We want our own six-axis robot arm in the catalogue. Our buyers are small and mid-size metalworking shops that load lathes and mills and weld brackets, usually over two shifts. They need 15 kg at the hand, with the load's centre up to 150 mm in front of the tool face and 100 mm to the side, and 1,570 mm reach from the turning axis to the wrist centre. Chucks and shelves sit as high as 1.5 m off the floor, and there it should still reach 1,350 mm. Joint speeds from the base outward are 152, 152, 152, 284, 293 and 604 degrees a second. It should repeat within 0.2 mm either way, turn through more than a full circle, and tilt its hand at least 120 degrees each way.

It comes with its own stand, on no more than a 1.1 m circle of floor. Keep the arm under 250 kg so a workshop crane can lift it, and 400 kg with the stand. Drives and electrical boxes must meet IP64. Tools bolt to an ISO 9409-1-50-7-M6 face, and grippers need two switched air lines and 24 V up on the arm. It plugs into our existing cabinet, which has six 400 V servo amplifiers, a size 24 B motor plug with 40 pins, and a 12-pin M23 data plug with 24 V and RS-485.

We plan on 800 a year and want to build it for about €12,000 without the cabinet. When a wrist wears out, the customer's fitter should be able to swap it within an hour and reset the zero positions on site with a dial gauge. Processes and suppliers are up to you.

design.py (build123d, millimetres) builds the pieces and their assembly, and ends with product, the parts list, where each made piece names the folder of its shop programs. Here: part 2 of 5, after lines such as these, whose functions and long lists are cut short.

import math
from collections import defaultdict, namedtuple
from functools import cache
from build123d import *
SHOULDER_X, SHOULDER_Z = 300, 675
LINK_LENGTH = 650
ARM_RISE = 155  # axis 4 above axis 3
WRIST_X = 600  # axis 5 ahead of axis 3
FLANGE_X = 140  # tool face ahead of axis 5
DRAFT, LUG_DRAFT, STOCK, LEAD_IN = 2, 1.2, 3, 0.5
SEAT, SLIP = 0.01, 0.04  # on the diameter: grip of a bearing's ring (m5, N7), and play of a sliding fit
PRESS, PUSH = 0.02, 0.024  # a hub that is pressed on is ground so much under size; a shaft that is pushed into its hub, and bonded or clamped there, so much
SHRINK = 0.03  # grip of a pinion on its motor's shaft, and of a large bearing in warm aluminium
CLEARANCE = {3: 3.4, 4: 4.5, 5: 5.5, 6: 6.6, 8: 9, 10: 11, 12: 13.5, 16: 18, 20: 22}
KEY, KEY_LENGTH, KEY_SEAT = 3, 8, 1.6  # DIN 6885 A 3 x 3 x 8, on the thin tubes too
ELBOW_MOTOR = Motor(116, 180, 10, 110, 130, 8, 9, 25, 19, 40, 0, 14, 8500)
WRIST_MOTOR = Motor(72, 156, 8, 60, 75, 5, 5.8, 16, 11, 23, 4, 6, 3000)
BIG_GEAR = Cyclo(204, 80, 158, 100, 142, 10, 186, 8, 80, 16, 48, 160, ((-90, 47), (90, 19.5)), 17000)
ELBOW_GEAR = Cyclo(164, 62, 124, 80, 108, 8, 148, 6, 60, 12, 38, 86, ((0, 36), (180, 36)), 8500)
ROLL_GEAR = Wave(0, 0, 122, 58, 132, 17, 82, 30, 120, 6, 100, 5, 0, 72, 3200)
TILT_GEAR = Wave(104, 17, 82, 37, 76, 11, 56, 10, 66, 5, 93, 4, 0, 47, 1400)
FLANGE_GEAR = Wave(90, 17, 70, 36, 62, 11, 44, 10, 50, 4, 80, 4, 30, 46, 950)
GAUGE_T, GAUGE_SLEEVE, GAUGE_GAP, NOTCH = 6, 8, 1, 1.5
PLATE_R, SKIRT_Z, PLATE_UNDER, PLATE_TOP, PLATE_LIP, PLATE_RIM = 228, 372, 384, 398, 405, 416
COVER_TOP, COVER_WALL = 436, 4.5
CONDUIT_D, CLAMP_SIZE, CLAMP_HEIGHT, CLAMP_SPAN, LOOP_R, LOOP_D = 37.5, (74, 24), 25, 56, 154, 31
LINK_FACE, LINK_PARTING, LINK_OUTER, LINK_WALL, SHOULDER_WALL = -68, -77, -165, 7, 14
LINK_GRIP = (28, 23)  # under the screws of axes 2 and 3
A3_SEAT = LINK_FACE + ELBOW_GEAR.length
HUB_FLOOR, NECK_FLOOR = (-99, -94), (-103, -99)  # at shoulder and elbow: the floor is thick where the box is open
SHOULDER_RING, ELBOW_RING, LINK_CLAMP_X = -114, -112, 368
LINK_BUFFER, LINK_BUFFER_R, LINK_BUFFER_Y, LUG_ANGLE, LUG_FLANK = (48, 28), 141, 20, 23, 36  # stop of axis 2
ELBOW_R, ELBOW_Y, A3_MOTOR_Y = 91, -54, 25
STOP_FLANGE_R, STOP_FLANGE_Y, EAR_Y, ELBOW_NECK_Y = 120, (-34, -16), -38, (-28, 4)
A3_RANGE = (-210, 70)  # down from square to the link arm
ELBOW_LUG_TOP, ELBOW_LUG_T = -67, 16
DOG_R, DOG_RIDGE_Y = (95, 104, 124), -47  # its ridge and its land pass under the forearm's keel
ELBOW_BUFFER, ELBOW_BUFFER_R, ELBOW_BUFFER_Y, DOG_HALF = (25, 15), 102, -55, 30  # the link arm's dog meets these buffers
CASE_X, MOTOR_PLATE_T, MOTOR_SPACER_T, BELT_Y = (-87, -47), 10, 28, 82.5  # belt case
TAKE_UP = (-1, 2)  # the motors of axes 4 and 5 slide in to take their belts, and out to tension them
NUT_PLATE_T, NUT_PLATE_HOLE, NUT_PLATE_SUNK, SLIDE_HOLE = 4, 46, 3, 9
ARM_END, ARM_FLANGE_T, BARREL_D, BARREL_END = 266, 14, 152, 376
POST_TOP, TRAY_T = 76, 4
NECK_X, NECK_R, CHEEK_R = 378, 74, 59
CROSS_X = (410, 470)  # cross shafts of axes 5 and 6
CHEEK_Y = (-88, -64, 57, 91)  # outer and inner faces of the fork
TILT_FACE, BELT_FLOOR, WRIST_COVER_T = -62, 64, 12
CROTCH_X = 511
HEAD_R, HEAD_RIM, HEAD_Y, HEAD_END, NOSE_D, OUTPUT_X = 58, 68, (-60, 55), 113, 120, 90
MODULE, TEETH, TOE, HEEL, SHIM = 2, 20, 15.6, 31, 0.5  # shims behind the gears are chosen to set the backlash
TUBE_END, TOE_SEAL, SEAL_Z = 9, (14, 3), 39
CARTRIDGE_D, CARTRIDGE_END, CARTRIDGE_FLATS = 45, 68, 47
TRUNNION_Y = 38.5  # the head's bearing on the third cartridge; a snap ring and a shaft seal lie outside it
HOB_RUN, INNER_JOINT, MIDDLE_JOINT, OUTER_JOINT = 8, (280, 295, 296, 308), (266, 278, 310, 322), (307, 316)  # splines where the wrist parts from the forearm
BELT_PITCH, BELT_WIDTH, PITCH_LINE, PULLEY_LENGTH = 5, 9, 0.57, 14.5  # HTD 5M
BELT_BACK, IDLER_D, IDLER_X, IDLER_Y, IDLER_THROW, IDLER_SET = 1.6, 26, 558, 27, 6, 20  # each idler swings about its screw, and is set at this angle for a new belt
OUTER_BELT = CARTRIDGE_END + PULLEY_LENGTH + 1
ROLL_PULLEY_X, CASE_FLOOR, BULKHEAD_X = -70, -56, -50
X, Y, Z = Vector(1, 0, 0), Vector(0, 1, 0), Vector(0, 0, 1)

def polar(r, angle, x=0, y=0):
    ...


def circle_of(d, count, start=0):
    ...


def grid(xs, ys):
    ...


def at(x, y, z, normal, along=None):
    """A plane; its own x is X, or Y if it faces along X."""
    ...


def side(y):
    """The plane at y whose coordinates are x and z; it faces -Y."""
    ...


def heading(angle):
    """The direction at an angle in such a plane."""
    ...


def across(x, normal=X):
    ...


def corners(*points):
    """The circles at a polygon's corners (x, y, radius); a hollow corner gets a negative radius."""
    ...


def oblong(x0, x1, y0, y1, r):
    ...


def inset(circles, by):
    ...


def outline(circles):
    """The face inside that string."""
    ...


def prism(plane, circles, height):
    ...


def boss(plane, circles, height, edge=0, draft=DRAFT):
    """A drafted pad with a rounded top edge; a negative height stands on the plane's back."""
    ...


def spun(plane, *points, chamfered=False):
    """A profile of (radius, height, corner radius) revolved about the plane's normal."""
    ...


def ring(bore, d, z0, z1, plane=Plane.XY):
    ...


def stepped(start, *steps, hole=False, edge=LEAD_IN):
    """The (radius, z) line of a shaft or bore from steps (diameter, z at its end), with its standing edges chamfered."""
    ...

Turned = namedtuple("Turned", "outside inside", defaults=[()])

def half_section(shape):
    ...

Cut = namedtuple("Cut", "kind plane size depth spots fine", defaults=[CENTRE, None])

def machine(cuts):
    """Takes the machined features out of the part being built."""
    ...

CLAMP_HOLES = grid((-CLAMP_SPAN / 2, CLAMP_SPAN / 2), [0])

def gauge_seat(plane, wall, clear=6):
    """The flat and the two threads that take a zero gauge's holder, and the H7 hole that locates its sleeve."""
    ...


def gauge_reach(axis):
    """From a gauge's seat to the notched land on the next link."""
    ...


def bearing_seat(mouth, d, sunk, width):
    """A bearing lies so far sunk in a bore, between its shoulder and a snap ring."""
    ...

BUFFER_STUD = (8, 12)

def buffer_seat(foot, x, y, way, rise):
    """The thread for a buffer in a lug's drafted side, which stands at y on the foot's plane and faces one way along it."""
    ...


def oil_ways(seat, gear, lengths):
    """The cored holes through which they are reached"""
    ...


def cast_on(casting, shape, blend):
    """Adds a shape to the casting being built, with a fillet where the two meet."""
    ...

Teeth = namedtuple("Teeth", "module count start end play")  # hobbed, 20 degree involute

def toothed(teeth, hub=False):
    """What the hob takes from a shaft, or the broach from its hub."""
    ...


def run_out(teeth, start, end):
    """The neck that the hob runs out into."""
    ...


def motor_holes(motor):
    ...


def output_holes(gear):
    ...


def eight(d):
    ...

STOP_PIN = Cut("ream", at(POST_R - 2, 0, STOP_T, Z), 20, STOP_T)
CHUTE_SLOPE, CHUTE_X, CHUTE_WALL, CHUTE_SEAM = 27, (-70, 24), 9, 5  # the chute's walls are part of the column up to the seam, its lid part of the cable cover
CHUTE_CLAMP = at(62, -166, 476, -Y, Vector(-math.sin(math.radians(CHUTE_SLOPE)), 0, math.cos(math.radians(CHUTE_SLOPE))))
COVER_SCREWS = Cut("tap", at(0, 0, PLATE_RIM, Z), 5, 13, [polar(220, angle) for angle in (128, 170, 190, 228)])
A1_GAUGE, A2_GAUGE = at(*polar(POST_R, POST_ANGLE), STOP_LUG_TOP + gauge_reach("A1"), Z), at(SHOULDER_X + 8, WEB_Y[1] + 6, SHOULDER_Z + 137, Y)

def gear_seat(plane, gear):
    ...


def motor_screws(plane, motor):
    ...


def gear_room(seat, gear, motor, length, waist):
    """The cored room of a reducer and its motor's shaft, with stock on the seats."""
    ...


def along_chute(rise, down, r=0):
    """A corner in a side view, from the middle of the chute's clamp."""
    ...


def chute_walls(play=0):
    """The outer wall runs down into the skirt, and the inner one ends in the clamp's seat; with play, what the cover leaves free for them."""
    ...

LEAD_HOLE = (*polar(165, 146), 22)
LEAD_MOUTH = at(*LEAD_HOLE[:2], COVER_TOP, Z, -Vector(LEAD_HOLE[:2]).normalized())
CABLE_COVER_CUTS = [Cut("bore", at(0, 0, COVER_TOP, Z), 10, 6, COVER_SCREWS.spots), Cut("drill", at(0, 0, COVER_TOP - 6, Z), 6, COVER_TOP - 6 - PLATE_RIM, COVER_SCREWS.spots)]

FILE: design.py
def cable_cover_body(wall=0):
    """The lid over the column's cable slot, with a chute that rises to the conduit clamp; with a wall, the room inside it."""
    plan = [(-30, 0, 229), (-84, -207, 16), (-74, -126, 16), (0, 0, -128), (-98, 112, 16), (-112, 197, 16)]
    ramp = Plane(CHUTE_CLAMP.origin, (0, -1, 0), CHUTE_CLAMP.x_dir).offset(-60)
    chute = boss(ramp, oblong(wall - 20.5, 66.5 - wall, wall - 215, 30, 16 - wall), 94 - wall, 11 - wall, 1.5)
    chute = chute.split(COVER_SCREWS.plane).split(Plane(CHUTE_CLAMP.origin, z_dir=CHUTE_CLAMP.y_dir).offset(14.5))
    chute = chute.split(at(CHUTE_X[0], -PLATE_R - 4, 0, Vector(polar(1, 58))).offset(wall))
    return boss(COVER_SCREWS.plane, inset(plan, wall), COVER_TOP - PLATE_RIM - wall, 9 - wall, 3).fuse(chute)


@cache
def cable_cover_casting():
    height = COVER_TOP - PLATE_RIM
    with BuildPart() as cover:
        add(cable_cover_body())
        add(cable_cover_body(COVER_WALL), mode=Mode.SUBTRACT)
        add([boss(at(0, 0, COVER_TOP - 2, Z), [(x, y, 10)], 2 - height, draft=3) for x, y in COVER_SCREWS.spots])
        add(boss(at(0, 0, COVER_TOP - 9, Z), [LEAD_HOLE], 10), mode=Mode.SUBTRACT)
        add([*chute_walls(0.8), prism(side(-120), corners(along_chute(-70, 85), along_chute(-70, 0), along_chute(0, 0), along_chute(0, 85)), 130)], mode=Mode.SUBTRACT)
        add(boss(LEAD_MOUTH.offset(1), oblong(0, 50, -11, 11, 2), -height - 2), mode=Mode.SUBTRACT)  # by this notch it slides onto the laid leads
    return cover.part


def cable_cover_half(way):
    return cable_cover_casting().split(at(0, 0.5 * way, 0, Y * way))


def make_cable_cover(way):
    with BuildPart() as cover:
        add(cable_cover_half(way))
        machine(CABLE_COVER_CUTS)
    return cover.part


def make_left_cable_cover():
    return make_cable_cover(1)


def make_right_cable_cover():
    return make_cable_cover(-1)


# ================================================================ Link arm
LINK_PLAN = [(0, 0, 101), (134, -234, -150), (570, -264, -200), (LINK_LENGTH, 0, 72), (570, 264, -200), (134, 234, -150)]
LINK_ENDS = [(0, BIG_GEAR), (LINK_LENGTH, ELBOW_GEAR)]
A2_OUTPUT_SCREWS, A3_OUTPUT_SCREWS = (Cut("drill", at(x, LINK_FACE, 0, Y), CLEARANCE[gear.out_screw], grip, output_holes(gear)) for (x, gear), grip in zip(LINK_ENDS, LINK_GRIP))
LUG_BASE, LUG_TOP = at(0, LINK_PARTING + 3, 0, Y), A2_GAUGE.origin.Y - gauge_reach("A2")
A2_BUFFERS = [buffer_seat(Plane(LUG_BASE.location * Rot(0, 0, way * LUG_ANGLE)), LINK_BUFFER_R, -way * LUG_FLANK, way, LINK_BUFFER_Y - LUG_BASE.origin.Y) for way in (-1, 1)]
# the notches lie under their gauges with the link arm upright and the forearm square to it
A3_GAUGE_SPOT = polar(114, -84)
A2_NOTCH = Cut("notch", at(A2_GAUGE.origin.Z - SHOULDER_Z, LUG_TOP, SHOULDER_X - A2_GAUGE.origin.X, Y), 70, NOTCH)
A3_NOTCH = Cut("notch", at(LINK_LENGTH + A3_GAUGE_SPOT[1] - 5, STOP_FLANGE_Y[1] - gauge_reach("A3"), -A3_GAUGE_SPOT[0], Y), 16, NOTCH)
DOG_LAND = Cut("pocket", at(LINK_LENGTH - DOG_R[1] - 11, A3_NOTCH.plane.origin.Y + STOCK, 0, Y), oblong(-14, 10.4, -DOG_HALF - 12, DOG_HALF + 12, 9), STOCK)
LINK_CLAMP = at(LINK_CLAMP_X, LINK_OUTER + LINK_WALL, 0, Y, heading(93))  # aims the elbow conduit at the lower side of its mouth
LINK_EARTH = Cut("tap", at(70, NECK_FLOOR[0] - 1, 58, -Y), 5, 10)
LINK_CUTS = [
    *(Cut("face", at(x, LINK_FACE, 0, Y), gear.out_d + 14, 6) for x, gear in LINK_ENDS),
    *(Cut("bore", at(x, LINK_FACE, 0, Y), gear.pilot, 6) for x, gear in LINK_ENDS),
    A2_OUTPUT_SCREWS, A3_OUTPUT_SCREWS, Cut("face", A2_NOTCH.plane, 100, 6), A2_NOTCH, DOG_LAND, A3_NOTCH,
    *(Cut("groove", at(x, LINK_FACE - grip - 12, 0, -Y), (gear.out_circle - 2.2 * gear.out_screw, gear.out_circle + 2.1 * gear.out_screw), 12) for (x, gear), grip in zip(LINK_ENDS, LINK_GRIP)),
    *(Cut(kind, at(LINK_CLAMP_X, LINK_OUTER + 1, 0, -Y, LINK_CLAMP.x_dir), d, depth, CLAMP_HOLES) for kind, d, depth in (("face", 16, 2), ("drill", CLEARANCE[6], LINK_WALL - 1)))]
LINK_JIG_HOLES = [*A2_BUFFERS, LINK_EARTH]


def link_core():
    """At both ends, where the box opens, it leaves thicker sides and a thicker floor; it ends in the recess of the elbow's screws."""
    _, right, *_, left = inset(LINK_PLAN, LINK_WALL + 3)
    room = boss(side(LINK_PARTING), [inset(LINK_PLAN, SHOULDER_WALL)[0], right, (575, 0, 43), left], LINK_PARTING - LINK_OUTER - LINK_WALL, 13, 4)
    floor = corners((-100, LINK_FACE), (-100, HUB_FLOOR[0]), (74, HUB_FLOOR[0]), (98, NECK_FLOOR[0], 30), (150, NECK_FLOOR[0], 60), (250, LINK_PARTING + 1), (370, LINK_PARTING + 1),
                    (510, NECK_FLOOR[1], 100), (LINK_LENGTH, NECK_FLOOR[1]), (LINK_LENGTH, LINK_FACE))
    recess = boss(side(HUB_FLOOR[1]), [(LINK_LENGTH, 0, 63.5)], 36, draft=LUG_DRAFT)
    lip = corners((400, LINK_OUTER + 5), (LINK_LENGTH, LINK_OUTER + 5), (LINK_LENGTH, LINK_OUTER + 11), (455, LINK_OUTER + 11, 60))
    return room.cut(*(prism(at(0, 0, -120, Z), part, 240) for part in (floor, lip))).fuse(recess)


def lug_corner(x, way):
    """Each flank of the stop lug meets its rib of the column squarely."""
    lean = math.radians(LUG_ANGLE)
    return x, way * (x * math.tan(lean) - LUG_FLANK / math.cos(lean)), 5


@cache
def link_casting():
    parting, height = side(LINK_PARTING), LINK_PARTING - LINK_OUTER
    with BuildPart() as link:
        add([boss(parting, LINK_PLAN, height, 20, 4), boss(parting, LINK_PLAN, -LINK_WALL, 4)])
        add(link_core(), mode=Mode.SUBTRACT)
        # both ends slope down to a low ring, which opens the two mouths
        add(prism(at(0, 0, -120, Z), corners((-120, SHOULDER_RING), (-120, -190), (148, -190), (-8, SHOULDER_RING, 140)), 240), mode=Mode.SUBTRACT)
        add(prism(at(0, 0, -120, Z), corners((750, -190), (750, ELBOW_RING), (665, ELBOW_RING, 200), (520, -144, 100), (440, -190)), 240), mode=Mode.SUBTRACT)
        add([prism(side(-140), mouth, 36) for mouth in (oblong(10, 96, -73, 73, 24), oblong(474, 600, -43, 43, 42))], mode=Mode.SUBTRACT)
        for x, gear in LINK_ENDS:
            r = gear.out_d / 2 + 3
            cast_on(link, spun(at(x, LINK_FACE, 0, -Y), (0, -STOCK), (r - 2, -STOCK), (r - 1, 4), (0, 4)), blend=2)
        add(spun(side(LINK_FACE), (0, -0.5), (84, -0.5), (96, 2.2), (96, 4), (0, 4)))  # the pad of axis 2 runs out on a long taper
        # stop lug of axis 2, on a gusset that reaches both side walls
        add(boss(LUG_BASE, corners(*(lug_corner(x, way) for x, way in ((117, -1), (169, -1), (169, 1), (117, 1)))), LUG_TOP + STOCK - LUG_BASE.origin.Y, draft=LUG_DRAFT))
        add(boss(LUG_BASE, oblong(121, 165, -79, 79, 6), 70) & prism(across(110), corners((-80, -92), (-12, -20), (-12, 20), (-80, 92)), 70))
        # dog of axis 3: a ridge round the forearm's drum, and behind it the land of that axis's gauge
        drum, ridge, land = DOG_R
        steps = [boss(LUG_BASE, oblong(LINK_LENGTH - r, LINK_LENGTH - drum + 8, -DOG_HALF, DOG_HALF, 2), y - LUG_BASE.origin.Y, draft=LUG_DRAFT)
                 for r, y in ((ridge, DOG_RIDGE_Y), (land, DOG_LAND.plane.origin.Y))]
        add([step.cut(boss(side(DOG_RIDGE_Y + 1), [(LINK_LENGTH, 0, drum)], 30, draft=LUG_DRAFT)) for step in steps])
        add(boss(LUG_BASE, [(300, 0, 10)], 10, 2, 8))  # boss on the inner face
        add(boss(LINK_EARTH.plane.offset(-8), [(0, 0, 8)], 8, draft=5))
    return link.part


def make_link_arm():
    with BuildPart() as link:
        add(link_casting())
        machine([*LINK_CUTS, *LINK_JIG_HOLES])
    return link.part


# ================================================================ Forearm
def a3_plane(y, normal):
    return at(0, y, -ARM_RISE, normal)


def round_a3(r, angle):
    return polar(r, angle, 0, -ARM_RISE)


ARM_ROWS = [(-86, -52, 40, -44, 44), (-58, -56, 44, -64, 66), (170, -47, 44, -54, 48), (ARM_END - 8, -46, 44, -52, 44)]  # x, y0, y1, z0, z1
ARM_WALL = 7
CASE_PLAN = corners((-58, -46, 16), (126, -46, 22), (126, 46, 22), (-58, 46, 16))
PLATE_HOLES = grid((-46, 41, 108), (-39, 39))
STOP_ANGLES = {1: A3_RANGE[1] + 1 - 90, -1: A3_RANGE[0] - 1 + 270}  # where the link arm lies, a degree beyond each end of its range
FILLER_ANGLE, LUG_FACE = sum(STOP_ANGLES.values()) / 2, DOG_HALF + ELBOW_BUFFER[1]
A3_GEAR_SEAT, A3_MOTOR_SEAT = Plane(a3_plane(A3_SEAT, -Y).location * Rot(0, 0, FILLER_ANGLE)), a3_plane(A3_MOTOR_Y, Y)  # the reducer is turned to its oil filler
A4_MOTOR_SEAT = at(CASE_X[1], BELT_Y, 0, X)
PLATE_SCREWS = Cut("tap", across(CASE_X[0], -X), 5, 14, PLATE_HOLES)
PLATE_PINS = [(-28, 39), (75, 39)]
BARREL_CIRCLE, BARREL_PILOT = 134, 116
WRIST_HOLES = eight(BARREL_CIRCLE)  # behind the conduit's bracket a dowel takes a screw's place
WRIST_SCREWS = Cut("drill", across(ARM_END), CLEARANCE[6], ARM_FLANGE_T, WRIST_HOLES[:5] + WRIST_HOLES[6:])
WRIST_PIN = Cut("ream", across(ARM_END), 5, 9, WRIST_HOLES[5:6])
CASE_CAP = Cut("bore", at(-73, 126, 0, Y), 20, 14)  # the belt of axis 5 is guided and its tension tried through it
TRAY_SCREWS = Cut("tap", at(0, 0, POST_TOP, Z), 5, 10, grid((-57, 177), (-12, 12)))
A3_BUFFERS = [Cut("tap", at(x, ELBOW_BUFFER_Y, z, heading(angle - 90 * way)).offset(-LUG_FACE), BUFFER_STUD[0], ELBOW_LUG_T)
              for way, angle in STOP_ANGLES.items() for x, z in [round_a3(ELBOW_BUFFER_R, angle)]]
# The elbow conduit is led through a rounded arch under the forearm, and is clamped only on the left, pointing up: it bends and twists over all that length
GUARD_X, GUARD_T, ARCH_Y, CLAMP_SPOT, CLAMP_ANGLE = 190, 12, -13, Vector(125, 177, 96 - ARM_RISE), 76
ARM_CLAMP = Plane(CLAMP_SPOT, heading(CLAMP_ANGLE + 90), Y).offset(-CLAMP_HEIGHT)
A3_GAUGE = at(A3_GAUGE_SPOT[0], STOP_FLANGE_Y[1], A3_GAUGE_SPOT[1] - ARM_RISE, Y)
ARM_TIES = {"keel": at(-64, 92, -46, -Z, -X), "case": at(-68, 68, 46, Z, -X)}
NUT_PLAN = corners((-32, -32, 6.5), (32, -32, 6.5), (39, 0, 6.5), (32, 32, 6.5), (-32, 32, 6.5))
NUT_THREADS = Cut("tap", at(0, 0, 0, -Z), WRIST_MOTOR.screw, NUT_PLATE_T, motor_holes(WRIST_MOTOR))
NUT_TURN = {"A4": 180, "A5": 90}  # that of axis 5 is kept in its pocket by its point, which lies over the belt case's rim
A4_NUT_SEAT = at(CASE_FLOOR + NUT_PLATE_SUNK, BELT_Y, 0, -X)


def motor_slide(seat, turn, depth, wall):
    """A pocket down to the seat of a sliding motor's nut plate; below it, the slot that guides the pilot, and wide holes for the screws"""
    plan = [(*polar(math.hypot(x, y), math.degrees(math.atan2(y, x)) + turn), r) for x, y, r in NUT_PLAN]
    return [Cut("pocket", seat.offset(depth), [(x + TAKE_UP[x > 1], y, r + 0.5) for x, y, r in plan], depth),
            Cut("pocket", seat, [(x, 0, WRIST_MOTOR.pilot / 2 + 0.1) for x in TAKE_UP], wall),
            Cut("drill", seat, SLIDE_HOLE, wall, [(x + sum(TAKE_UP) / 2, y) for x, y in NUT_THREADS.spots])]


FOREARM_CUTS = [
    *gear_seat(A3_GEAR_SEAT, ELBOW_GEAR), Cut("drill", side(STOP_FLANGE_Y[0]), 14, STOP_FLANGE_Y[1] - STOP_FLANGE_Y[0] - 6, [round_a3(108, angle) for angle in (-118, -46, 49)]),
    *(Cut(kind, side(EAR_Y), d, depth, [(A3_GAUGE.origin.X, A3_GAUGE.origin.Z)]) for kind, d, depth in (("bore", 14, 4), ("ream", GAUGE_SLEEVE, STOP_FLANGE_Y[1] - EAR_Y))),
    Cut("face", A3_MOTOR_SEAT, 166, 6), Cut("bore", A3_GEAR_SEAT, ELBOW_MOTOR.pilot, A3_MOTOR_Y - A3_SEAT + STOCK + 1), motor_screws(A3_MOTOR_SEAT, ELBOW_MOTOR),
    Cut("face", across(CASE_X[0], -X), oblong(-66, 134, -62, 62, 11), 6), *bearing_seat(across(BULKHEAD_X - 3.5, -X), 42 - SEAT, 3.5, 7), CASE_CAP,
    *motor_slide(A4_NUT_SEAT, NUT_TURN["A4"], A4_NUT_SEAT.origin.X - CASE_X[0], 10), PLATE_SCREWS, Cut("ream", across(CASE_X[0], -X), 5, 9, PLATE_PINS),
    Cut("face", across(ARM_END + 4), 160, 6), Cut("groove", across(ARM_END + 4), (BARREL_PILOT - 2 * SLIP, 164), 4), WRIST_SCREWS, WRIST_PIN]
A4_MOTOR_FACE = Cut("pocket", at(0, 128, 0, Y), oblong(CASE_X[1], CASE_X[1] + 24, -60, 60, 11), 83)
FOREARM_JIG_HOLES = [TRAY_SCREWS, gauge_seat(A3_GAUGE, 0)[1], *A3_BUFFERS, Cut("tap", ARM_CLAMP, 6, 12, CLAMP_HOLES), *(Cut("tap", seat, 4, 8) for seat in ARM_TIES.values())]


def arm_section(x, y0, y1, z0, z1, wall=0):
    """Flat sides, a round-edged back and a keel of two chamfers."""
    return across(x) * outline(inset(corners((y0 + 24, z0, 12), (y1 - 20, z0, 12), (y1, z0 + 26, 12), (y1, z1, 14), (y0, z1, 14), (y0, z0 + 26, 12)), wall))


def arm_panel(wall=0):
    """The raised panel on the right side; with a wall, the tunnel's step behind it, which keeps that wall even."""
    (x0, y0, *_), (x1, y1, *_) = ARM_ROWS[1:3]
    along = Vector(x1 - x0, y1 - y0).normalized()
    plan = corners((24, 14, 6), (48, -29, 6), (186, -22, 6), (212, 33, 6), (52, 45, 6))
    return boss(at(x0, y0 + 1 + wall, 0, along.cross(Z), along), inset(plan, wall / 4), 3, draft=30)


def forearm_rooms():
    """The cores of the shaft tunnel, the belt room with the bulkhead's hole, and the reducer's room"""
    back = CASE_X[0]
    rows = [(BULKHEAD_X + 13, *ARM_ROWS[1][1:]), ARM_ROWS[2], (ARM_END + 30, *ARM_ROWS[3][1:])]
    belt_room = boss(across(back - 25), [(0, 0, 32.5), (BELT_Y, 0, 33.5)], CASE_FLOOR - back + 25, draft=1).fuse(
        spun(across(0), (0, -70), (29, -70), (28.5, BULKHEAD_X - 3.5), (18.5, BULKHEAD_X - 3.5), (18.5, -30), (0, -30)), ring(0, WRIST_MOTOR.pilot - 2 * STOCK, -20, 15, A4_MOTOR_SEAT))
    tunnel = Solid.make_loft([arm_section(*row, wall=ARM_WALL).outer_wire() for row in rows], True).fuse(arm_panel(ARM_WALL))
    return [belt_room, tunnel, gear_room(A3_GEAR_SEAT, ELBOW_GEAR, ELBOW_MOTOR, A3_MOTOR_Y - A3_SEAT, 0)]


def elbow_lug(way):
    """A stop lug from the side: its face is parallel to the link arm at the stop."""
    angle = STOP_ANGLES[way]
    plan = ((70, LUG_FACE, 0), (126, LUG_FACE, 3), (122, LUG_FACE + ELBOW_LUG_T, 6), (58, LUG_FACE + ELBOW_LUG_T, 0))
    return corners(*((*polar(aside, angle + 90 * way, *round_a3(along, angle)), r) for along, aside, r in plan[::way]))


@cache
def forearm_casting():
    back, front = CASE_X
    with BuildPart() as arm:
        loft([arm_section(*row) for row in ARM_ROWS], ruled=True)
        add(boss(across(back - STOCK), CASE_PLAN, front - back + STOCK - 1, 4, 0))
        add(boss(A4_MOTOR_SEAT.offset(-4), oblong(-37, 37, -38, 38, 12), 4 + STOCK))
        # elbow: the reducer's drum, a neck up to the arm, and a round flange with the gauge's ear, two stop lugs and the oil filler between them
        add(spun(a3_plane(ELBOW_Y, Y), (0, 0), (ELBOW_R + 1, 0, 2), (ELBOW_R, 64, 8), (80, 68, 3), (79, A3_MOTOR_Y - ELBOW_Y + STOCK), (0, A3_MOTOR_Y - ELBOW_Y + STOCK)))
        neck, (face, behind) = [(0, -ARM_RISE, 84), (104, -58, 12), (-66, -54, 12)], STOP_FLANGE_Y
        add([boss(side(behind + 2), neck, behind + 2 - y, 6) for y in ELBOW_NECK_Y])
        flange = [(*round_a3(107, -122), 14), (0, -ARM_RISE, STOP_FLANGE_R), *((*round_a3(108, FILLER_ANGLE + turn), 31) for turn in (-22, 0, 18)), (*round_a3(88, 86), 14), (0, -ARM_RISE, 60)]
        add(boss(side(behind), flange, behind - face, 3))
        x, z = A3_GAUGE.origin.X, A3_GAUGE.origin.Z
        add(boss(side(behind), oblong(x - 29, x + 29, z - 17, z + 12, 7), behind - EAR_Y, 2))
        add([boss(side(face + 4), elbow_lug(way), face + 4 - ELBOW_LUG_TOP, 2, 0) for way in STOP_ANGLES])
        add(spun(at(0, LINK_FACE + ELBOW_GEAR.ports[0][1], -ARM_RISE, heading(FILLER_ANGLE)), (0, 80), (14, 80), (13, 132, 3), (0, 132)))
        # round flange for the wrist, posts for the tray, guard, clamp lug and arch of the conduit, and side rib
        cast_on(arm, spun(across(ARM_END), (0, -ARM_FLANGE_T), (BARREL_D / 2, -ARM_FLANGE_T, 3), (BARREL_D / 2, STOCK), (62, STOCK), (61, 4 + STOCK), (0, 4 + STOCK)), blend=4)
        add([boss(at(x, 0, 30, Z), oblong(-11, 11, -36, 36, 9), POST_TOP - 30, 2) for x in (-57, 177)])
        add([prism(across(GUARD_X), oblong(-49, -2, -146, 10, 8), GUARD_T), prism(ARM_CLAMP, oblong(-38, 38, -7.5, 7.5, 7), ARCH_Y - ARM_CLAMP.origin.Y)])
        arch = corners((90, -40), (90, -88), (GUARD_X - 10, -102, 26), (GUARD_X - 7, -145, 7), (GUARD_X + 9, -145, 7), (GUARD_X + 9, -40))
        add([boss(side(ARCH_Y), arch, height, 5) for height in (-7, 7)])
        add([boss(side(-42), [(168, 0, 7), (234, 0, 7)], 15, 3, 8), boss(side(-24), oblong(168, 186, -2, POST_TOP - 2, 4), 29, 4)])
        add(arm_panel())
        add([*forearm_rooms(), *oil_ways(A3_GEAR_SEAT, ELBOW_GEAR, (62, 16))], mode=Mode.SUBTRACT)
        add([prism(across(160), [(*spot, 6.5)], 34) for spot in WRIST_HOLES[1:3]], mode=Mode.SUBTRACT)  # a driver reaches the wrist's upper screws through the post
    return arm.part


def make_forearm():
    with BuildPart() as arm:
        add(forearm_casting())
        machine([*FOREARM_CUTS, A4_MOTOR_FACE, *FOREARM_JIG_HOLES])
    return arm.part


PLATE_FACE = at(0, 0, MOTOR_PLATE_T, Z)
PLATE_MOTOR_SCREWS = Cut("tap", PLATE_FACE, 5, MOTOR_PLATE_T, motor_holes(WRIST_MOTOR))
A5_NUT_SEAT = at(BELT_Y, 0, NUT_PLATE_T + 0.3, -Z)
PLATE_WINDOW = Cut("pocket", PLATE_FACE, oblong(8, 40, -20, 20, 9), MOTOR_PLATE_T + 0.5)  # the belt of axis 5 is laid on through it

MOTOR_PLATE_CUTS = [Cut("bore", PLATE_FACE, WRIST_MOTOR.pilot, MOTOR_PLATE_T + 0.5), PLATE_WINDOW, Cut("bore", PLATE_FACE, 9.5, 5.5, PLATE_HOLES),
                    Cut("drill", PLATE_FACE, CLEARANCE[5], MOTOR_PLATE_T, PLATE_HOLES), PLATE_MOTOR_SCREWS,
                    *motor_slide(A5_NUT_SEAT, NUT_TURN["A5"], A5_NUT_SEAT.origin.Z, MOTOR_PLATE_T - NUT_PLATE_T),
                    Cut("ream", PLATE_FACE, 5, MOTOR_PLATE_T, PLATE_PINS[:1]), Cut("pocket", PLATE_FACE, [(-0.5, 0, 2.5), (0.5, 0, 2.5)], MOTOR_PLATE_T + 0.5, PLATE_PINS[1:])]


def make_motor_plate():
    with BuildPart() as plate:
        extrude(outline(CASE_PLAN), MOTOR_PLATE_T)
        machine(MOTOR_PLATE_CUTS)
    return plate.part


def make_nut_plate():
    """Takes the four screws of a sliding motor, and slides with it"""
    with BuildPart() as plate:
        extrude(outline(NUT_PLAN), NUT_PLATE_T)
        Hole(NUT_PLATE_HOLE / 2)
        machine([NUT_THREADS])
    return plate.part


SPACER_PLAN, SPACER_FACE, SPACER_SPIGOT = corners((-58, -46, 16), (44, -46, 4), (44, 46, 4), (-58, 46, 16)), at(0, 0, MOTOR_SPACER_T, Z), 4
MOTOR_SPACER_CUTS = [Cut("bore", SPACER_FACE, WRIST_MOTOR.pilot, 4), Cut("bore", SPACER_FACE.offset(-4), 50, MOTOR_SPACER_T + SPACER_SPIGOT - 3.5),
                     Cut("drill", SPACER_FACE, CLEARANCE[5], MOTOR_SPACER_T, motor_holes(WRIST_MOTOR)),
                     Cut("groove", at(0, 0, -SPACER_SPIGOT, -Z), (WRIST_MOTOR.pilot - SLIP, 160), SPACER_SPIGOT)]


def make_motor_spacer():
    """Houses the coupling of the axis 6 motor, and closes the plate's window."""
    with BuildPart() as spacer:
        extrude(at(0, 0, -SPACER_SPIGOT, Z) * outline(SPACER_PLAN), MOTOR_SPACER_T + SPACER_SPIGOT)
        machine(MOTOR_SPACER_CUTS)
    return spacer.part


TRAY_PLAN = corners((-66, -55, 6), (150, -55, 6), (187, -32, 6), (187, 32, 6), (150, 55, 6), (-66, 55, 6))
VALVE_X, TERMINAL_X, TRAY_HOLES = -3, 94, grid((-30, 30), (-34, 34))


def make_tray():
    with BuildPart() as tray:
        extrude(outline(TRAY_PLAN), TRAY_T)
        with Locations(TRAY_SCREWS.spots):
            Hole(CLEARANCE[5] / 2)
        with Locations((VALVE_X, 0), (TERMINAL_X, 0)), Locations(TRAY_HOLES):
            Hole(CLEARANCE[4] / 2)
    return tray.part


# ================================================================ Wrist housings
# Flat joints of the wrist are closed with flange sealant. Its two gear rooms are half full of oil; axis 4 turns their plugs up to fill and down to drain.
ROLL_SEAT = NECK_X - ROLL_GEAR.length
BARREL = Turned(stepped(ARM_END, (BARREL_D, 288), (BARREL_D - 1, 305), (BARREL_D - 2, BARREL_END)),
                stepped(ARM_END, (BARREL_PILOT, ROLL_SEAT - 12), (70, ROLL_SEAT), (ROLL_GEAR.body_d + 2, 353), (135, BARREL_END), hole=True))
A4_GAUGE = at(ROLL_GEAR.out_d / 2 + gauge_reach("A4"), 0, 364, X)
BARREL_CUTS = gauge_seat(A4_GAUGE, 5, 7)
BARREL_JIG_HOLES = [*(Cut(kind, at(0, 0, ARM_END, -Z), d, depth, [(y, -z) for y, z in cut.spots]) for kind, d, depth, cut in (("tap", 6, 14, WRIST_SCREWS), ("ream", 5, 9, WRIST_PIN))),
                    Cut("drill", at(0, 0, ROLL_SEAT - 12, -Z), CLEARANCE[5], 12, circle_of(ROLL_GEAR.circle, 12))]


def make_wrist_barrel():
    with BuildPart() as barrel:
        revolve(half_section(BARREL), Axis.Z)
        machine(BARREL_CUTS + BARREL_JIG_HOLES)
    return barrel.part


CARTRIDGE_HOLES = grid((-14, 14), (-27, 27))
CARTRIDGE_SEATS = [at(x, BELT_FLOOR, 0, Y) for x in (*CROSS_X, WRIST_X)]
COVER_PLAN = corners((NECK_X + 1, -57, 12), (618, -57, 30), (652, -22, 30), (652, 22, 30), (618, 57, 30), (NECK_X + 1, 57, 12))
BELT_ROOM = corners((NECK_X + 7, -44, 8), (616, -44, 16), (636, -26, 16), (636, 26, 16), (616, 44, 16), (NECK_X + 7, 44, 8))
COVER_HOLES = grid((390, 442, 494, 546, 598), (-51, 51)) + [(645, 0)]
WRIST_COVER_SCREWS = Cut("tap", at(0, CHEEK_Y[3], 0, Y), 4, 10, COVER_HOLES)
FORK_SCREWS = Cut("tap", across(NECK_X, -X), 6, 15, eight(ROLL_GEAR.out_circle))
CHEEK_SCREWS = Cut("drill", at(WRIST_X, CHEEK_Y[0] + 5, 0, -Y), CLEARANCE[5], TILT_FACE - CHEEK_Y[0] - 5, circle_of(TILT_GEAR.out_circle, 8))
CAP_SEAT, CAP_D = at(CROSS_X[0], -NECK_R - 1, 0, -Y), 52
CHEEK_PIN_ANGLE = -67.5
CHEEK_PINS = Cut("ream", CHEEK_SCREWS.plane, 6, CHEEK_SCREWS.depth, circle_of(TILT_GEAR.out_circle, 2, CHEEK_PIN_ANGLE))
A5_NOTCH = Cut("notch", at(5 - HEAD_RIM, HEAD_Y[0], 0, -Y), 26, NOTCH)
A5_GAUGE = at(*(A5_NOTCH.plane.origin + X * WRIST_X), Vector(polar(1, 230)), Z).offset(gauge_reach("A5"))  # leans toward the head's rim
TILT_BUFFER, TILT_STUD = (20, 6), (5, 6)
TILT_BUFFER_Y, TILT_BUFFER_Z, TILT_SUNK, TILT_SLOPE = -4, 18, 1.3, 50  # the buffers' seats lie square to the head's flank, which meets them 1 degree past the range
NOSE_SWING, NOSE_PLAY = 137, 2  # the wedge and the left cheek are hollowed for the head's nose
TILT_BUFFERS = [Cut("tap", at(CROTCH_X - TILT_BUFFER_Z, TILT_BUFFER_Y, TILT_BUFFER_Z * way, heading(TILT_SLOPE * way), Y).offset(-TILT_SUNK), TILT_STUD[0], TILT_STUD[1] + 1.5)
                for way in (-1, 1)]
SPIGOT, WEB_BOSS = across(NECK_X - 14.5, -X), across(CROSS_X[1] - HEEL - 9.5, -X)
WEB_WINDOW = [(-21.5, z, 5) for z in (-18, 18)]  # beside the web's sealed bearing: oil reaches the front bevel pair, and drains from it
FORK_PLUG = Cut("tap", at(CROSS_X[0], 0, 5 - NECK_R, -Z), 10, 12, fine=1)
IDLER_SCREWS = Cut("tap", at(IDLER_X, BELT_FLOOR + 1, 0, Y), 4, 8, grid([0], (-IDLER_Y, IDLER_Y)))
FORK_CUTS = [
    Cut("face", IDLER_SCREWS.plane, 20, 4, IDLER_SCREWS.spots), IDLER_SCREWS,
    Cut("face", at(0, CHEEK_Y[3], 0, Y), oblong(NECK_X - 4, 660, -62, 62, 0), 6), WRIST_COVER_SCREWS,
    *(Cut("face", seat, oblong(-24.5, 24.5, -37, 37, 7), 28) for seat in CARTRIDGE_SEATS),
    *(Cut("bore", seat, CARTRIDGE_D, depth) for seat, depth in zip(CARTRIDGE_SEATS, (36, 36, 9))),
    *(Cut("tap", seat, 4, 8, CARTRIDGE_HOLES) for seat in CARTRIDGE_SEATS),
    Cut("face", CAP_SEAT, 66, 6), Cut("bore", CAP_SEAT, CAP_D, 8), Cut("groove", at(WRIST_X, CHEEK_Y[0], 0, -Y), (50, 80), 5), CHEEK_SCREWS, CHEEK_PINS,
    Cut("face", SPIGOT, 70, 6), Cut("groove", SPIGOT, (50 - SLIP, 170), NECK_X - SPIGOT.origin.X), *bearing_seat(SPIGOT, 30, 8.5, 7),
    Cut("bore", across(CROSS_X[0] - HEEL, -X), 28, 6), *bearing_seat(WEB_BOSS, 22 - SEAT, 3.5, 6), Cut("drill", across(CROSS_X[1] - HEEL, -X), 20, 5), FORK_SCREWS,
    Cut("pocket", across(WRIST_X + CHEEK_R), oblong(TILT_FACE, TILT_FACE + 24, -54, 54, 11), 99),
    Cut("face", FORK_PLUG.plane, 20, 8), Cut("drill", FORK_PLUG.plane, 9, 28), FORK_PLUG]
FORK_JIG_HOLES = [*TILT_BUFFERS, *gauge_seat(A5_GAUGE, 26)[1:]]


def gear_rooms():
    """The room of the two bevel pairs in the fork's neck"""
    first, second = CROSS_X
    return [prism(across(first - 26), oblong(-40, 30, -44, 44, 18), second - HEEL - 6 - first + 26).cut(ring(0, 29, -5, 0, WEB_BOSS)),
            prism(side(30), [(second - 21, -19, 6), (second, 0, 25), (second - 21, 19, 6)], 20), prism(side(30), oblong(second - 27, second + 9, -23.5, 23.5, 6), 57),
            ring(0, CARTRIDGE_D - 2 * STOCK, -80, 80, at(first, 0, 0, Y)), ring(0, CARTRIDGE_D - 2 * STOCK, 12, 80, at(second, 0, 0, Y)),
            prism(across(WEB_BOSS.origin.X), WEB_WINDOW, second - WEB_BOSS.origin.X)]


@cache
def fork_casting():
    right, right_in, left_in, left = CHEEK_Y
    nose = NOSE_D / 2 + NOSE_PLAY
    hollow = [(0, HEAD_END - 19), (nose - 6, HEAD_END - 19), (nose, HEAD_END - 10, 3), (nose, HEAD_END + 13, 3), (nose - 7, HEAD_END + 20), (0, HEAD_END + 20)]
    cheek = [(NECK_X + 28, 28 - CHEEK_R - 2, 27), (WRIST_X, 0, CHEEK_R + 1), (NECK_X + 28, CHEEK_R + 2 - 28, 27)]
    with BuildPart() as fork:
        # right cheek, which flares out of the neck
        add(boss(side(0), cheek, -right, 13, 1.2))
        add(prism(at(0, 0, -70, Z), corners((360, -100), (540, -100), (540, right - 0.5), (486, right - 0.5, 40), (420, -40), (360, -40)), 140), mode=Mode.SUBTRACT)
        # left cheek and the belt room's wall
        add(boss(side(0), cheek, -72, 8, 1.2))
        add(boss(side(30), inset(COVER_PLAN, -1), 30 - left - STOCK, draft=1.1))
        cast_on(fork, spun(across(0), (0, SPIGOT.origin.X - STOCK), (27, SPIGOT.origin.X - STOCK), (28, NECK_X - STOCK), (NECK_R, NECK_X - STOCK), (NECK_R, 452, 60), (52, 500), (0, 500)), blend=6)
        cast_on(fork, boss(CAP_SEAT.offset(-16), [(0, 0, 31.5)], 18), blend=4)
        # the gap ends in a wedge, so that the head tilts 135 degrees each way
        add(prism(side(left_in), corners((CROTCH_X - 90, -90), (700, -90), (700, 90), (CROTCH_X - 90, 90), (CROTCH_X, 0, 14)), left_in - right_in), mode=Mode.SUBTRACT)
        add([spun(at(WRIST_X, 0, 0, heading(NOSE_SWING * way), Y), *hollow) for way in (-1, 1)], mode=Mode.SUBTRACT)
        add([boss(cut.plane.offset(5), [(0, 0, TILT_BUFFER[0] / 2 + 3)], -5, draft=20) for cut in TILT_BUFFERS], mode=Mode.SUBTRACT)
        add(boss(side(right_in - 1), [(WRIST_X, 0, 39)], right_in - 1 - TILT_FACE - 2))
        add(boss(side(right - 1), oblong(482, 534, -38, 38, 14), -16, 2, 5).split(A5_GAUGE), mode=Mode.SUBTRACT)  # recess of the axis 5 gauge
        add(boss(side(left + STOCK), BELT_ROOM, left + STOCK - BELT_FLOOR - 2, 3, 1.5), mode=Mode.SUBTRACT)
        add([boss(IDLER_SCREWS.plane, [(*spot, 8)], STOCK, draft=10) for spot in IDLER_SCREWS.spots])
        add([*gear_rooms(), ring(0, CARTRIDGE_D - 2 * STOCK, 0, 80, at(WRIST_X, 0, 0, Y))], mode=Mode.SUBTRACT)
    return fork.part


def make_wrist_fork():
    with BuildPart() as fork:
        add(fork_casting())
        machine(FORK_CUTS + FORK_JIG_HOLES)
    return fork.part


COVER_FACE, COVER_GRIP, COVER_EDGE = at(0, 0, WRIST_COVER_T, Z), 7.5, 3
WRIST_COVER_CUTS = [Cut("pocket", at(0, 0, 0, -Z), BELT_ROOM, 8.5), Cut("drill", at(0, 0, 0, -Z), CLEARANCE[4], WRIST_COVER_T, COVER_HOLES),
                    *(Cut("pocket", COVER_FACE, [(0, 0, 4.5), (*polar(9, angle), 4.5)], WRIST_COVER_T - COVER_GRIP, [p for p in COVER_HOLES if p[1] == y]) for angle, y in ((-90, -51), (0, 0), (90, 51))),
                    Cut("pocket", COVER_FACE, [(0, 0, 4.5)], 0.8, grid((WRIST_X - 42, WRIST_X), (-22, 22)))]


def make_wrist_cover():
    with BuildPart() as cover:
        extrude(outline(COVER_PLAN), WRIST_COVER_T)
        fillet(cover.edges().group_by(Axis.Z)[-1], COVER_EDGE)
        machine(WRIST_COVER_CUTS)
    return cover.part


TILT_SEAT, FLANGE_SEAT = side(TILT_FACE + TILT_GEAR.flange), across(OUTPUT_X - FLANGE_GEAR.flange)
TILT_SCREWS, FLANGE_GEAR_SCREWS = (Cut("tap", seat, 4, 10, circle_of(gear.circle, 12)) for seat, gear in ((TILT_SEAT, TILT_GEAR), (FLANGE_SEAT, FLANGE_GEAR)))
NOSE_SCREWS = Cut("tap", across(HEAD_END), 4, 8, eight(107))
FLANGE_NECK = 64
A6_GAUGE = at(94, -FLANGE_NECK / 2 - gauge_reach("A6"), 0, -Y, Z)
SET_SCREW_Z = 4  # from the end of a wave generator's hub; a key reaches each through a plug's hole
HEAD_PLUGS = [Cut("tap", at(x, y, -r, -Z), 10, 9, fine=1) for x, y, r in ((0, TILT_FACE + TILT_GEAR.hub - SET_SCREW_Z, 53), (OUTPUT_X - FLANGE_GEAR.hub + SET_SCREW_Z, 0, 51))]
HEAD_WEB = across(HEEL + 9.5)
HEAD_CUTS = [
    Cut("face", side(HEAD_Y[0]), 2 * HEAD_RIM + 8, 6), Cut("bore", side(HEAD_Y[0]), TILT_GEAR.flange_d + 1, TILT_SEAT.origin.Y - HEAD_Y[0]),
    Cut("bore", TILT_SEAT, TILT_GEAR.body_d, TILT_GEAR.length - TILT_GEAR.flange + 1), TILT_SCREWS, A5_NOTCH, *gauge_seat(A6_GAUGE, 9, 12),
    Cut("face", at(0, HEAD_Y[1], 0, Y), 124, 6), *bearing_seat(at(0, HEAD_Y[1], 0, Y), 58 - SHRINK, HEAD_Y[1] - TRUNNION_Y - 7, 7),
    Cut("face", across(HEAD_END), 128, 6), Cut("bore", across(HEAD_END), FLANGE_GEAR.flange_d + 1, HEAD_END - FLANGE_SEAT.origin.X),
    Cut("bore", FLANGE_SEAT, FLANGE_GEAR.body_d, FLANGE_GEAR.length - FLANGE_GEAR.flange + 1), *bearing_seat(HEAD_WEB, 22, 3.5, 6), Cut("drill", across(HEEL), 20, 5),
    NOSE_SCREWS, *(cut for plug in HEAD_PLUGS for cut in (Cut("face", plug.plane, 20, 8), Cut("drill", plug.plane, 9, 29), plug))]


def head_room():
    """Cored rooms of both reducers and the bevel pair between them, with their prints"""
    web, seat = HEAD_WEB.origin.X, FLANGE_SEAT.origin.X + STOCK
    return [spun(at(0, 0, 0, Y), (0, -90), (49.5, -90), (49.5, -48), (38, -48), (38, -27), (26, -27), (26, 85), (0, 85)),
            prism(side(42), [(-4, 0, 40), (19, -24, 8), (19, 24, 8)], 64).cut(boss(side(43), [(0, 0, 34)], 47 - TRUNNION_Y, draft=5)),
            spun(across(0), (0, web), (32, web, 4), (32, seat), (42.5, seat), (42.5, 170), (0, 170))]


def head_skin():
    right, left = HEAD_Y
    with BuildPart() as head:
        add(spun(at(0, 0, 0, Y, -X), (0, right), (HEAD_R, right), (HEAD_R, left + 2), (0, left + STOCK + 1)))
        cast_on(head, spun(across(0), (0, 0), (52, 0), (54.5, 76, 20), (56.5, 98, 6), (NOSE_D / 2, 104, 3), (NOSE_D / 2, HEAD_END + 2), (0, HEAD_END + STOCK + 1)), blend=3)
        add(spun(at(0, 0, 0, Y, -X), (0, right - STOCK - 1), (HEAD_RIM, right - 2), (HEAD_RIM, right + 9, 3), (HEAD_R - 2, right + 14), (0, right + 14)))
    return head.part


def make_wrist_head():
    with BuildPart() as head:
        add(head_skin())
        add(head_room(), mode=Mode.SUBTRACT)
        machine([*HEAD_CUTS, FLANGE_GEAR_SCREWS])
    return head.part


SEAL_RING = Turned(stepped(HEAD_END, (NOSE_D, 123), (97, 129), edge=1), stepped(HEAD_END, (FLANGE_GEAR.flange_d, 120), (83, 123), (90, 129), hole=True))
SEAL_RING_CUTS = [Cut("drill", at(0, 0, 123, Z), CLEARANCE[4], 10, NOSE_SCREWS.spots),
                  *(Cut("pocket", at(0, 0, 123, Z), [(x, y, 4.5), (1.2 * x, 1.2 * y, 4.5)], 4.5) for x, y in NOSE_SCREWS.spots)]
# ISO 9409-1-50-7-M6: 63 h8 rim, 31.5 H7 recess, 6 H7 pin hole
TOOL_FLANGE = Turned(stepped(OUTPUT_X, (FLANGE_NECK, 116), (80, FLANGE_X - 5), (63, FLANGE_X)), stepped(OUTPUT_X, (FLANGE_GEAR.pilot, FLANGE_X - 6), (31.5, FLANGE_X), hole=True))
TOOL_FACE, TOOL_GRIP = at(0, 0, FLANGE_X, Z), 22
TOOL_SCREWS = Cut("tap", TOOL_FACE, 6, 12, circle_of(50, 8, 90)[1:])
A6_NOTCH = Cut("notch", at(-FLANGE_NECK / 2, 0, A6_GAUGE.origin.X, -X, Z), 14, NOTCH)
TOOL_FLANGE_CUTS = [TOOL_SCREWS, Cut("ream", TOOL_FACE, 6, 8, [(0, 25)]), Cut("bore", TOOL_FACE, 8, FLANGE_X - OUTPUT_X - TOOL_GRIP, eight(FLANGE_GEAR.out_circle)),
                    Cut("drill", TOOL_FACE, CLEARANCE[4], FLANGE_X - OUTPUT_X, eight(FLANGE_GEAR.out_circle)), A6_NOTCH]


def turned_piece(shape, cuts=(), tooth_gaps=None):
    with BuildPart() as piece:
        revolve(half_section(shape), Axis.Z)
        machine(cuts)
        if tooth_gaps:
            add(tooth_gaps, mode=Mode.SUBTRACT)
    return piece.part


def make_seal_ring():
    return turned_piece(SEAL_RING, SEAL_RING_CUTS)


def make_tool_flange():
    return turned_piece(TOOL_FLANGE, TOOL_FLANGE_CUTS)


# ================================================================ Wrist train
def tube(bore, start, *steps):
    return Turned(stepped(start, *steps), [(bore / 2, start), (bore / 2, steps[-1][1])] if bore else ())


Shaft = namedtuple("Shaft", "outside inside keys spline land", defaults=[None, None])  # keys: (middle, length); land: the hardened stretch under a seal
GEAR_KEY, LONG_KEY = (TOE + 5, KEY_LENGTH), 14


def cross_shaft(start, pulley, inside=()):
    """Gear seat, bearing seat, the seal's land, a collar, bearing seat and pulley seat."""
    steps = (17 - PUSH, HEEL), (17 + SEAT, HEEL + 7), (20 - PUSH, SEAL_Z + 7), (21, CARTRIDGE_END - 7), (17 + SEAT, CARTRIDGE_END), (17 - PUSH, pulley + PULLEY_SEAT - 0.2)
    return Shaft(stepped(start, *steps), inside and stepped(start, *inside, (12, steps[-1][1]), hole=True, edge=0.3), [GEAR_KEY, (pulley + 4.2, KEY_LENGTH)], land=(SEAL_Z - 0.5, SEAL_Z + 6))


def spline(d, start, end):
    return Teeth(0.5, 2 * d - 2, start, end, 0.03)


def spline_neck(shaft):
    teeth = shaft.spline
    return run_out(teeth, teeth.end, teeth.end + HOB_RUN) if teeth.start == shaft.outside[0][1] else run_out(teeth, teeth.start - HOB_RUN, teeth.start)


PULLEY_SEAT = 9
A5_MOTOR_X = CASE_X[0] - MOTOR_PLATE_T
A6_MOTOR_X = A5_MOTOR_X - MOTOR_SPACER_T
FLANGE_HUB_X = OUTPUT_X - FLANGE_GEAR.hub
STEADY_X, STUB_BEARING_X = 64, 331  # the steady bearing lifts the inner shaft's whirling speed to over twice its top speed
TUBE_REAR, TUBE_FRONT, SHAFT_REAR = ROLL_PULLEY_X - 15.5, CROSS_X[0] - TUBE_END, A6_MOTOR_X + WRIST_MOTOR.reach + 1


def nested_bore(start, seat_end, *steps):
    """A tube's bore, which begins with the seat of the bearing for the shaft within."""
    return [*stepped(start, (15, seat_end), *steps, hole=True, edge=0.3)[:3], (6, seat_end), *stepped(start, *steps, hole=True, edge=0.3)[2:]]


# The three long shafts stay in the forearm. Their greased splines slide, one after the other, into the wrist's two sleeves and its hollow reducer.
OUTER_TUBE = Shaft(stepped(BULKHEAD_X - 10.6, (30 - PUSH, BULKHEAD_X + 7), (32, OUTER_JOINT[1])), stepped(BULKHEAD_X - 10.6, (24, MIDDLE_JOINT[0] - 4), (26, OUTER_JOINT[1]), hole=True, edge=0.3),
                   [(BULKHEAD_X - 5.5, KEY_LENGTH)], spline(32, *OUTER_JOINT))
MIDDLE_TUBE = Shaft(stepped(TUBE_REAR, (20 - PUSH, MIDDLE_JOINT[1])), nested_bore(TUBE_REAR, STEADY_X + 8, (12, MIDDLE_JOINT[1])), [(ROLL_PULLEY_X - 6, KEY_LENGTH)], spline(20, *MIDDLE_JOINT[:2]))
INNER_SHAFT = Shaft(*tube(0, SHAFT_REAR, (10 - PUSH, INNER_JOINT[1])), [(SHAFT_REAR + 8, LONG_KEY)], spline(10, *INNER_JOINT[:2]))
MIDDLE_STUB = Shaft(stepped(MIDDLE_JOINT[2], (20 - PUSH, CROSS_X[0] - HEEL - 7), (17 + SEAT, CROSS_X[0] - HEEL), (17 - PUSH, TUBE_FRONT)),
                    nested_bore(MIDDLE_JOINT[2], STUB_BEARING_X + 6, (12, TUBE_FRONT - TOE_SEAL[1]), (TOE_SEAL[0], TUBE_FRONT)),
                    [(CROSS_X[0] - GEAR_KEY[0], KEY_LENGTH)], spline(20, *MIDDLE_JOINT[2:]), (SPIGOT.origin.X, SPIGOT.origin.X + 7))
INNER_STUB = Shaft(*tube(0, INNER_JOINT[2], (10 - PUSH, CROSS_X[1] - TOE + 3)), [(CROSS_X[1] - GEAR_KEY[0], KEY_LENGTH)], spline(10, *INNER_JOINT[2:]), (TUBE_FRONT - 6, TUBE_FRONT + 3))
MIDDLE_SLEEVE, INNER_SLEEVE = (Shaft(stepped(joint[0], (d + 4, joint[3])), stepped(joint[0], (d - 2, joint[3]), hole=True, edge=1.5), [], spline(d, joint[0], joint[3]))
                               for d, joint in ((20, MIDDLE_JOINT), (10, INNER_JOINT)))
CIRCLIP_GROOVE = Cut("groove", at(0, 0, CROSS_X[1] - TOE + 1.1, Z), (9.4, 11), 1.1)
CROSS_SHAFT, SHORT_SHAFT = cross_shaft(TOE, OUTER_BELT), cross_shaft(TOE, CARTRIDGE_END)
HOLLOW_SHAFT = cross_shaft(TUBE_END, CARTRIDGE_END, [(TOE_SEAL[0], TUBE_END + TOE_SEAL[1])])
TILT_SHAFT = Shaft(*tube(0, TILT_FACE + 17, (10 - PUSH, OUTER_BELT + PULLEY_LENGTH)), [(TILT_FACE + 29, KEY_LENGTH), (OUTER_BELT + 9, KEY_LENGTH)], land=(TUBE_END - 3, TUBE_END + 6))
FLANGE_SHAFT = Shaft(*tube(0, TOE, (10 - PUSH, HEEL), (10 + SEAT, HEEL + 6), (12, FLANGE_HUB_X), (10 - PUSH, FLANGE_HUB_X + 31)), [GEAR_KEY, (FLANGE_HUB_X + 17, KEY_LENGTH)])
SPACER = tube(17.2, CARTRIDGE_END, (21, OUTER_BELT))
STOP_PIN_SHAPE = tube(0, 1 - STOP_PIN.depth, (STOP_PIN.size + 2 * PRESS, 0), (22, 22))


def key_places(shaft):
    """Where each key lies: on the floor of its seat, along the shaft."""
    return [at(next(r for r, end in shaft.outside if end > z) - KEY_SEAT, 0, z, X, Z) for z, _ in shaft.keys]


def key_seats(shaft):
    return [Cut("pocket", place.offset(KEY_SEAT), [((KEY - length) / 2, 0, KEY / 2), ((length - KEY) / 2, 0, KEY / 2)], KEY_SEAT) for place, (_, length) in zip(key_places(shaft), shaft.keys)]


def end_thread(shaft):
    """Its screw holds a washer against what sits on the shaft."""
    return Cut("tap", at(0, 0, shaft.outside[-1][1], Z), 4, 10)


def splined_shaft(shaft, *cuts):
    return turned_piece(shaft, [*key_seats(shaft), spline_neck(shaft), *cuts], toothed(shaft.spline))


def make_outer_tube():
    return splined_shaft(OUTER_TUBE)


def make_middle_tube():
    return splined_shaft(MIDDLE_TUBE)


def make_inner_shaft():
    return splined_shaft(INNER_SHAFT)


def make_middle_stub():
    return splined_shaft(MIDDLE_STUB)


def make_inner_stub():
    return splined_shaft(INNER_STUB, CIRCLIP_GROOVE)


def make_middle_sleeve():
    return turned_piece(MIDDLE_SLEEVE, tooth_gaps=toothed(MIDDLE_SLEEVE.spline, hub=True))


def make_inner_sleeve():
    return turned_piece(INNER_SLEEVE, tooth_gaps=toothed(INNER_SLEEVE.spline, hub=True))


def make_cross_shaft():
    return turned_piece(CROSS_SHAFT, [*key_seats(CROSS_SHAFT), end_thread(CROSS_SHAFT)])


def make_short_cross_shaft():
    return turned_piece(SHORT_SHAFT, [*key_seats(SHORT_SHAFT), end_thread(SHORT_SHAFT)])


def make_hollow_shaft():
    return turned_piece(HOLLOW_SHAFT, key_seats(HOLLOW_SHAFT))


def make_tilt_shaft():
    return turned_piece(TILT_SHAFT, key_seats(TILT_SHAFT))


def make_flange_shaft():
    return turned_piece(FLANGE_SHAFT, key_seats(FLANGE_SHAFT))


def make_spacer():
    return turned_piece(SPACER)


def make_stop_pin():
    return turned_piece(STOP_PIN_SHAPE)


CARTRIDGE = Turned(stepped(HEEL, (CARTRIDGE_D - 0.02, BELT_FLOOR), (70, CARTRIDGE_END)), stepped(HEEL, (30, HEEL + 7), (26, CARTRIDGE_END - 7.1), (30, CARTRIDGE_END), hole=True))  # H7; the outer bearing floats
CARTRIDGE_GROOVE = Cut("groove", at(0, 0, TRUNNION_Y + 5, Z), (42, CARTRIDGE_D + 1), 2.7)  # O-ring 42 x 2: it seals in the fork, and keeps the head's bearing from creeping
CARTRIDGE_LAND = (HEAD_Y[1] - 9, HEAD_Y[1] + 1)
CARTRIDGE_CUTS = [Cut("pocket", at(0, 0, CARTRIDGE_END, Z), oblong(-9, 9, -38, 38, 8.5), 4.5, grid((-9 - CARTRIDGE_FLATS / 2, 9 + CARTRIDGE_FLATS / 2), [0])),
                  Cut("drill", at(0, 0, CARTRIDGE_END, Z), CLEARANCE[4], 4, CARTRIDGE_HOLES)]


def make_bearing_cartridge():
    return turned_piece(CARTRIDGE, [CARTRIDGE_GROOVE, *CARTRIDGE_CUTS])


def keyway(bore, width, z0, z1):
    """Takes a keyway out of the hub being built."""
    with Locations((0, 0, z0)):
        Box(keyway_top(bore, width), width, z1 - z0, align=(Align.MIN, Align.CENTER, Align.MIN), mode=Mode.SUBTRACT)


def keyway_top(bore, width):
    return bore / 2 + width / 2


# Each pulley has one rim; the two of a belt face opposite ways. lead: hub before the rim; hubs: diameters at the two ends; bores: (diameter, z at its end);
# abutment: the diameter that the hub steps down to, where it must bear on a bearing's inner ring only.
Pulley = namedtuple("Pulley", "teeth lead hubs bores key set_screw abutment", defaults=[KEY, False, 0])
MOTOR_PULLEY = Pulley(24, 1, (21, 21), [(WRIST_MOTOR.shaft - PRESS, PULLEY_LENGTH)], WRIST_MOTOR.key)
ROLL_PULLEY = Pulley(30, 0.5, (41, 36), [(37 - SEAT, 10), (30, BULKHEAD_X - ROLL_PULLEY_X + 1)], abutment=32.5)
REAR_PULLEY = Pulley(24, 2.5, (25, 25), [(20, PULLEY_LENGTH + 1.5)], set_screw=True)
TUBE_PULLEY = Pulley(24, 1, (21, 27), [(17, PULLEY_SEAT + 0.5), (22 - SEAT, OUTER_BELT - CARTRIDGE_END)])
CROSS_PULLEY = Pulley(24, 1, (27, 21), [(22, PULLEY_LENGTH - PULLEY_SEAT), (17, PULLEY_LENGTH)])
TILT_PULLEY = Pulley(24, 1 - SHIM, (21, 21), [(10, PULLEY_LENGTH - SHIM)], set_screw=True)


def tip_radius(pulley):
    return round(pulley.teeth * BELT_PITCH / math.tau - PITCH_LINE, 2)


def pulley_bore(pulley):
    return round(min(pulley.bores)[0])
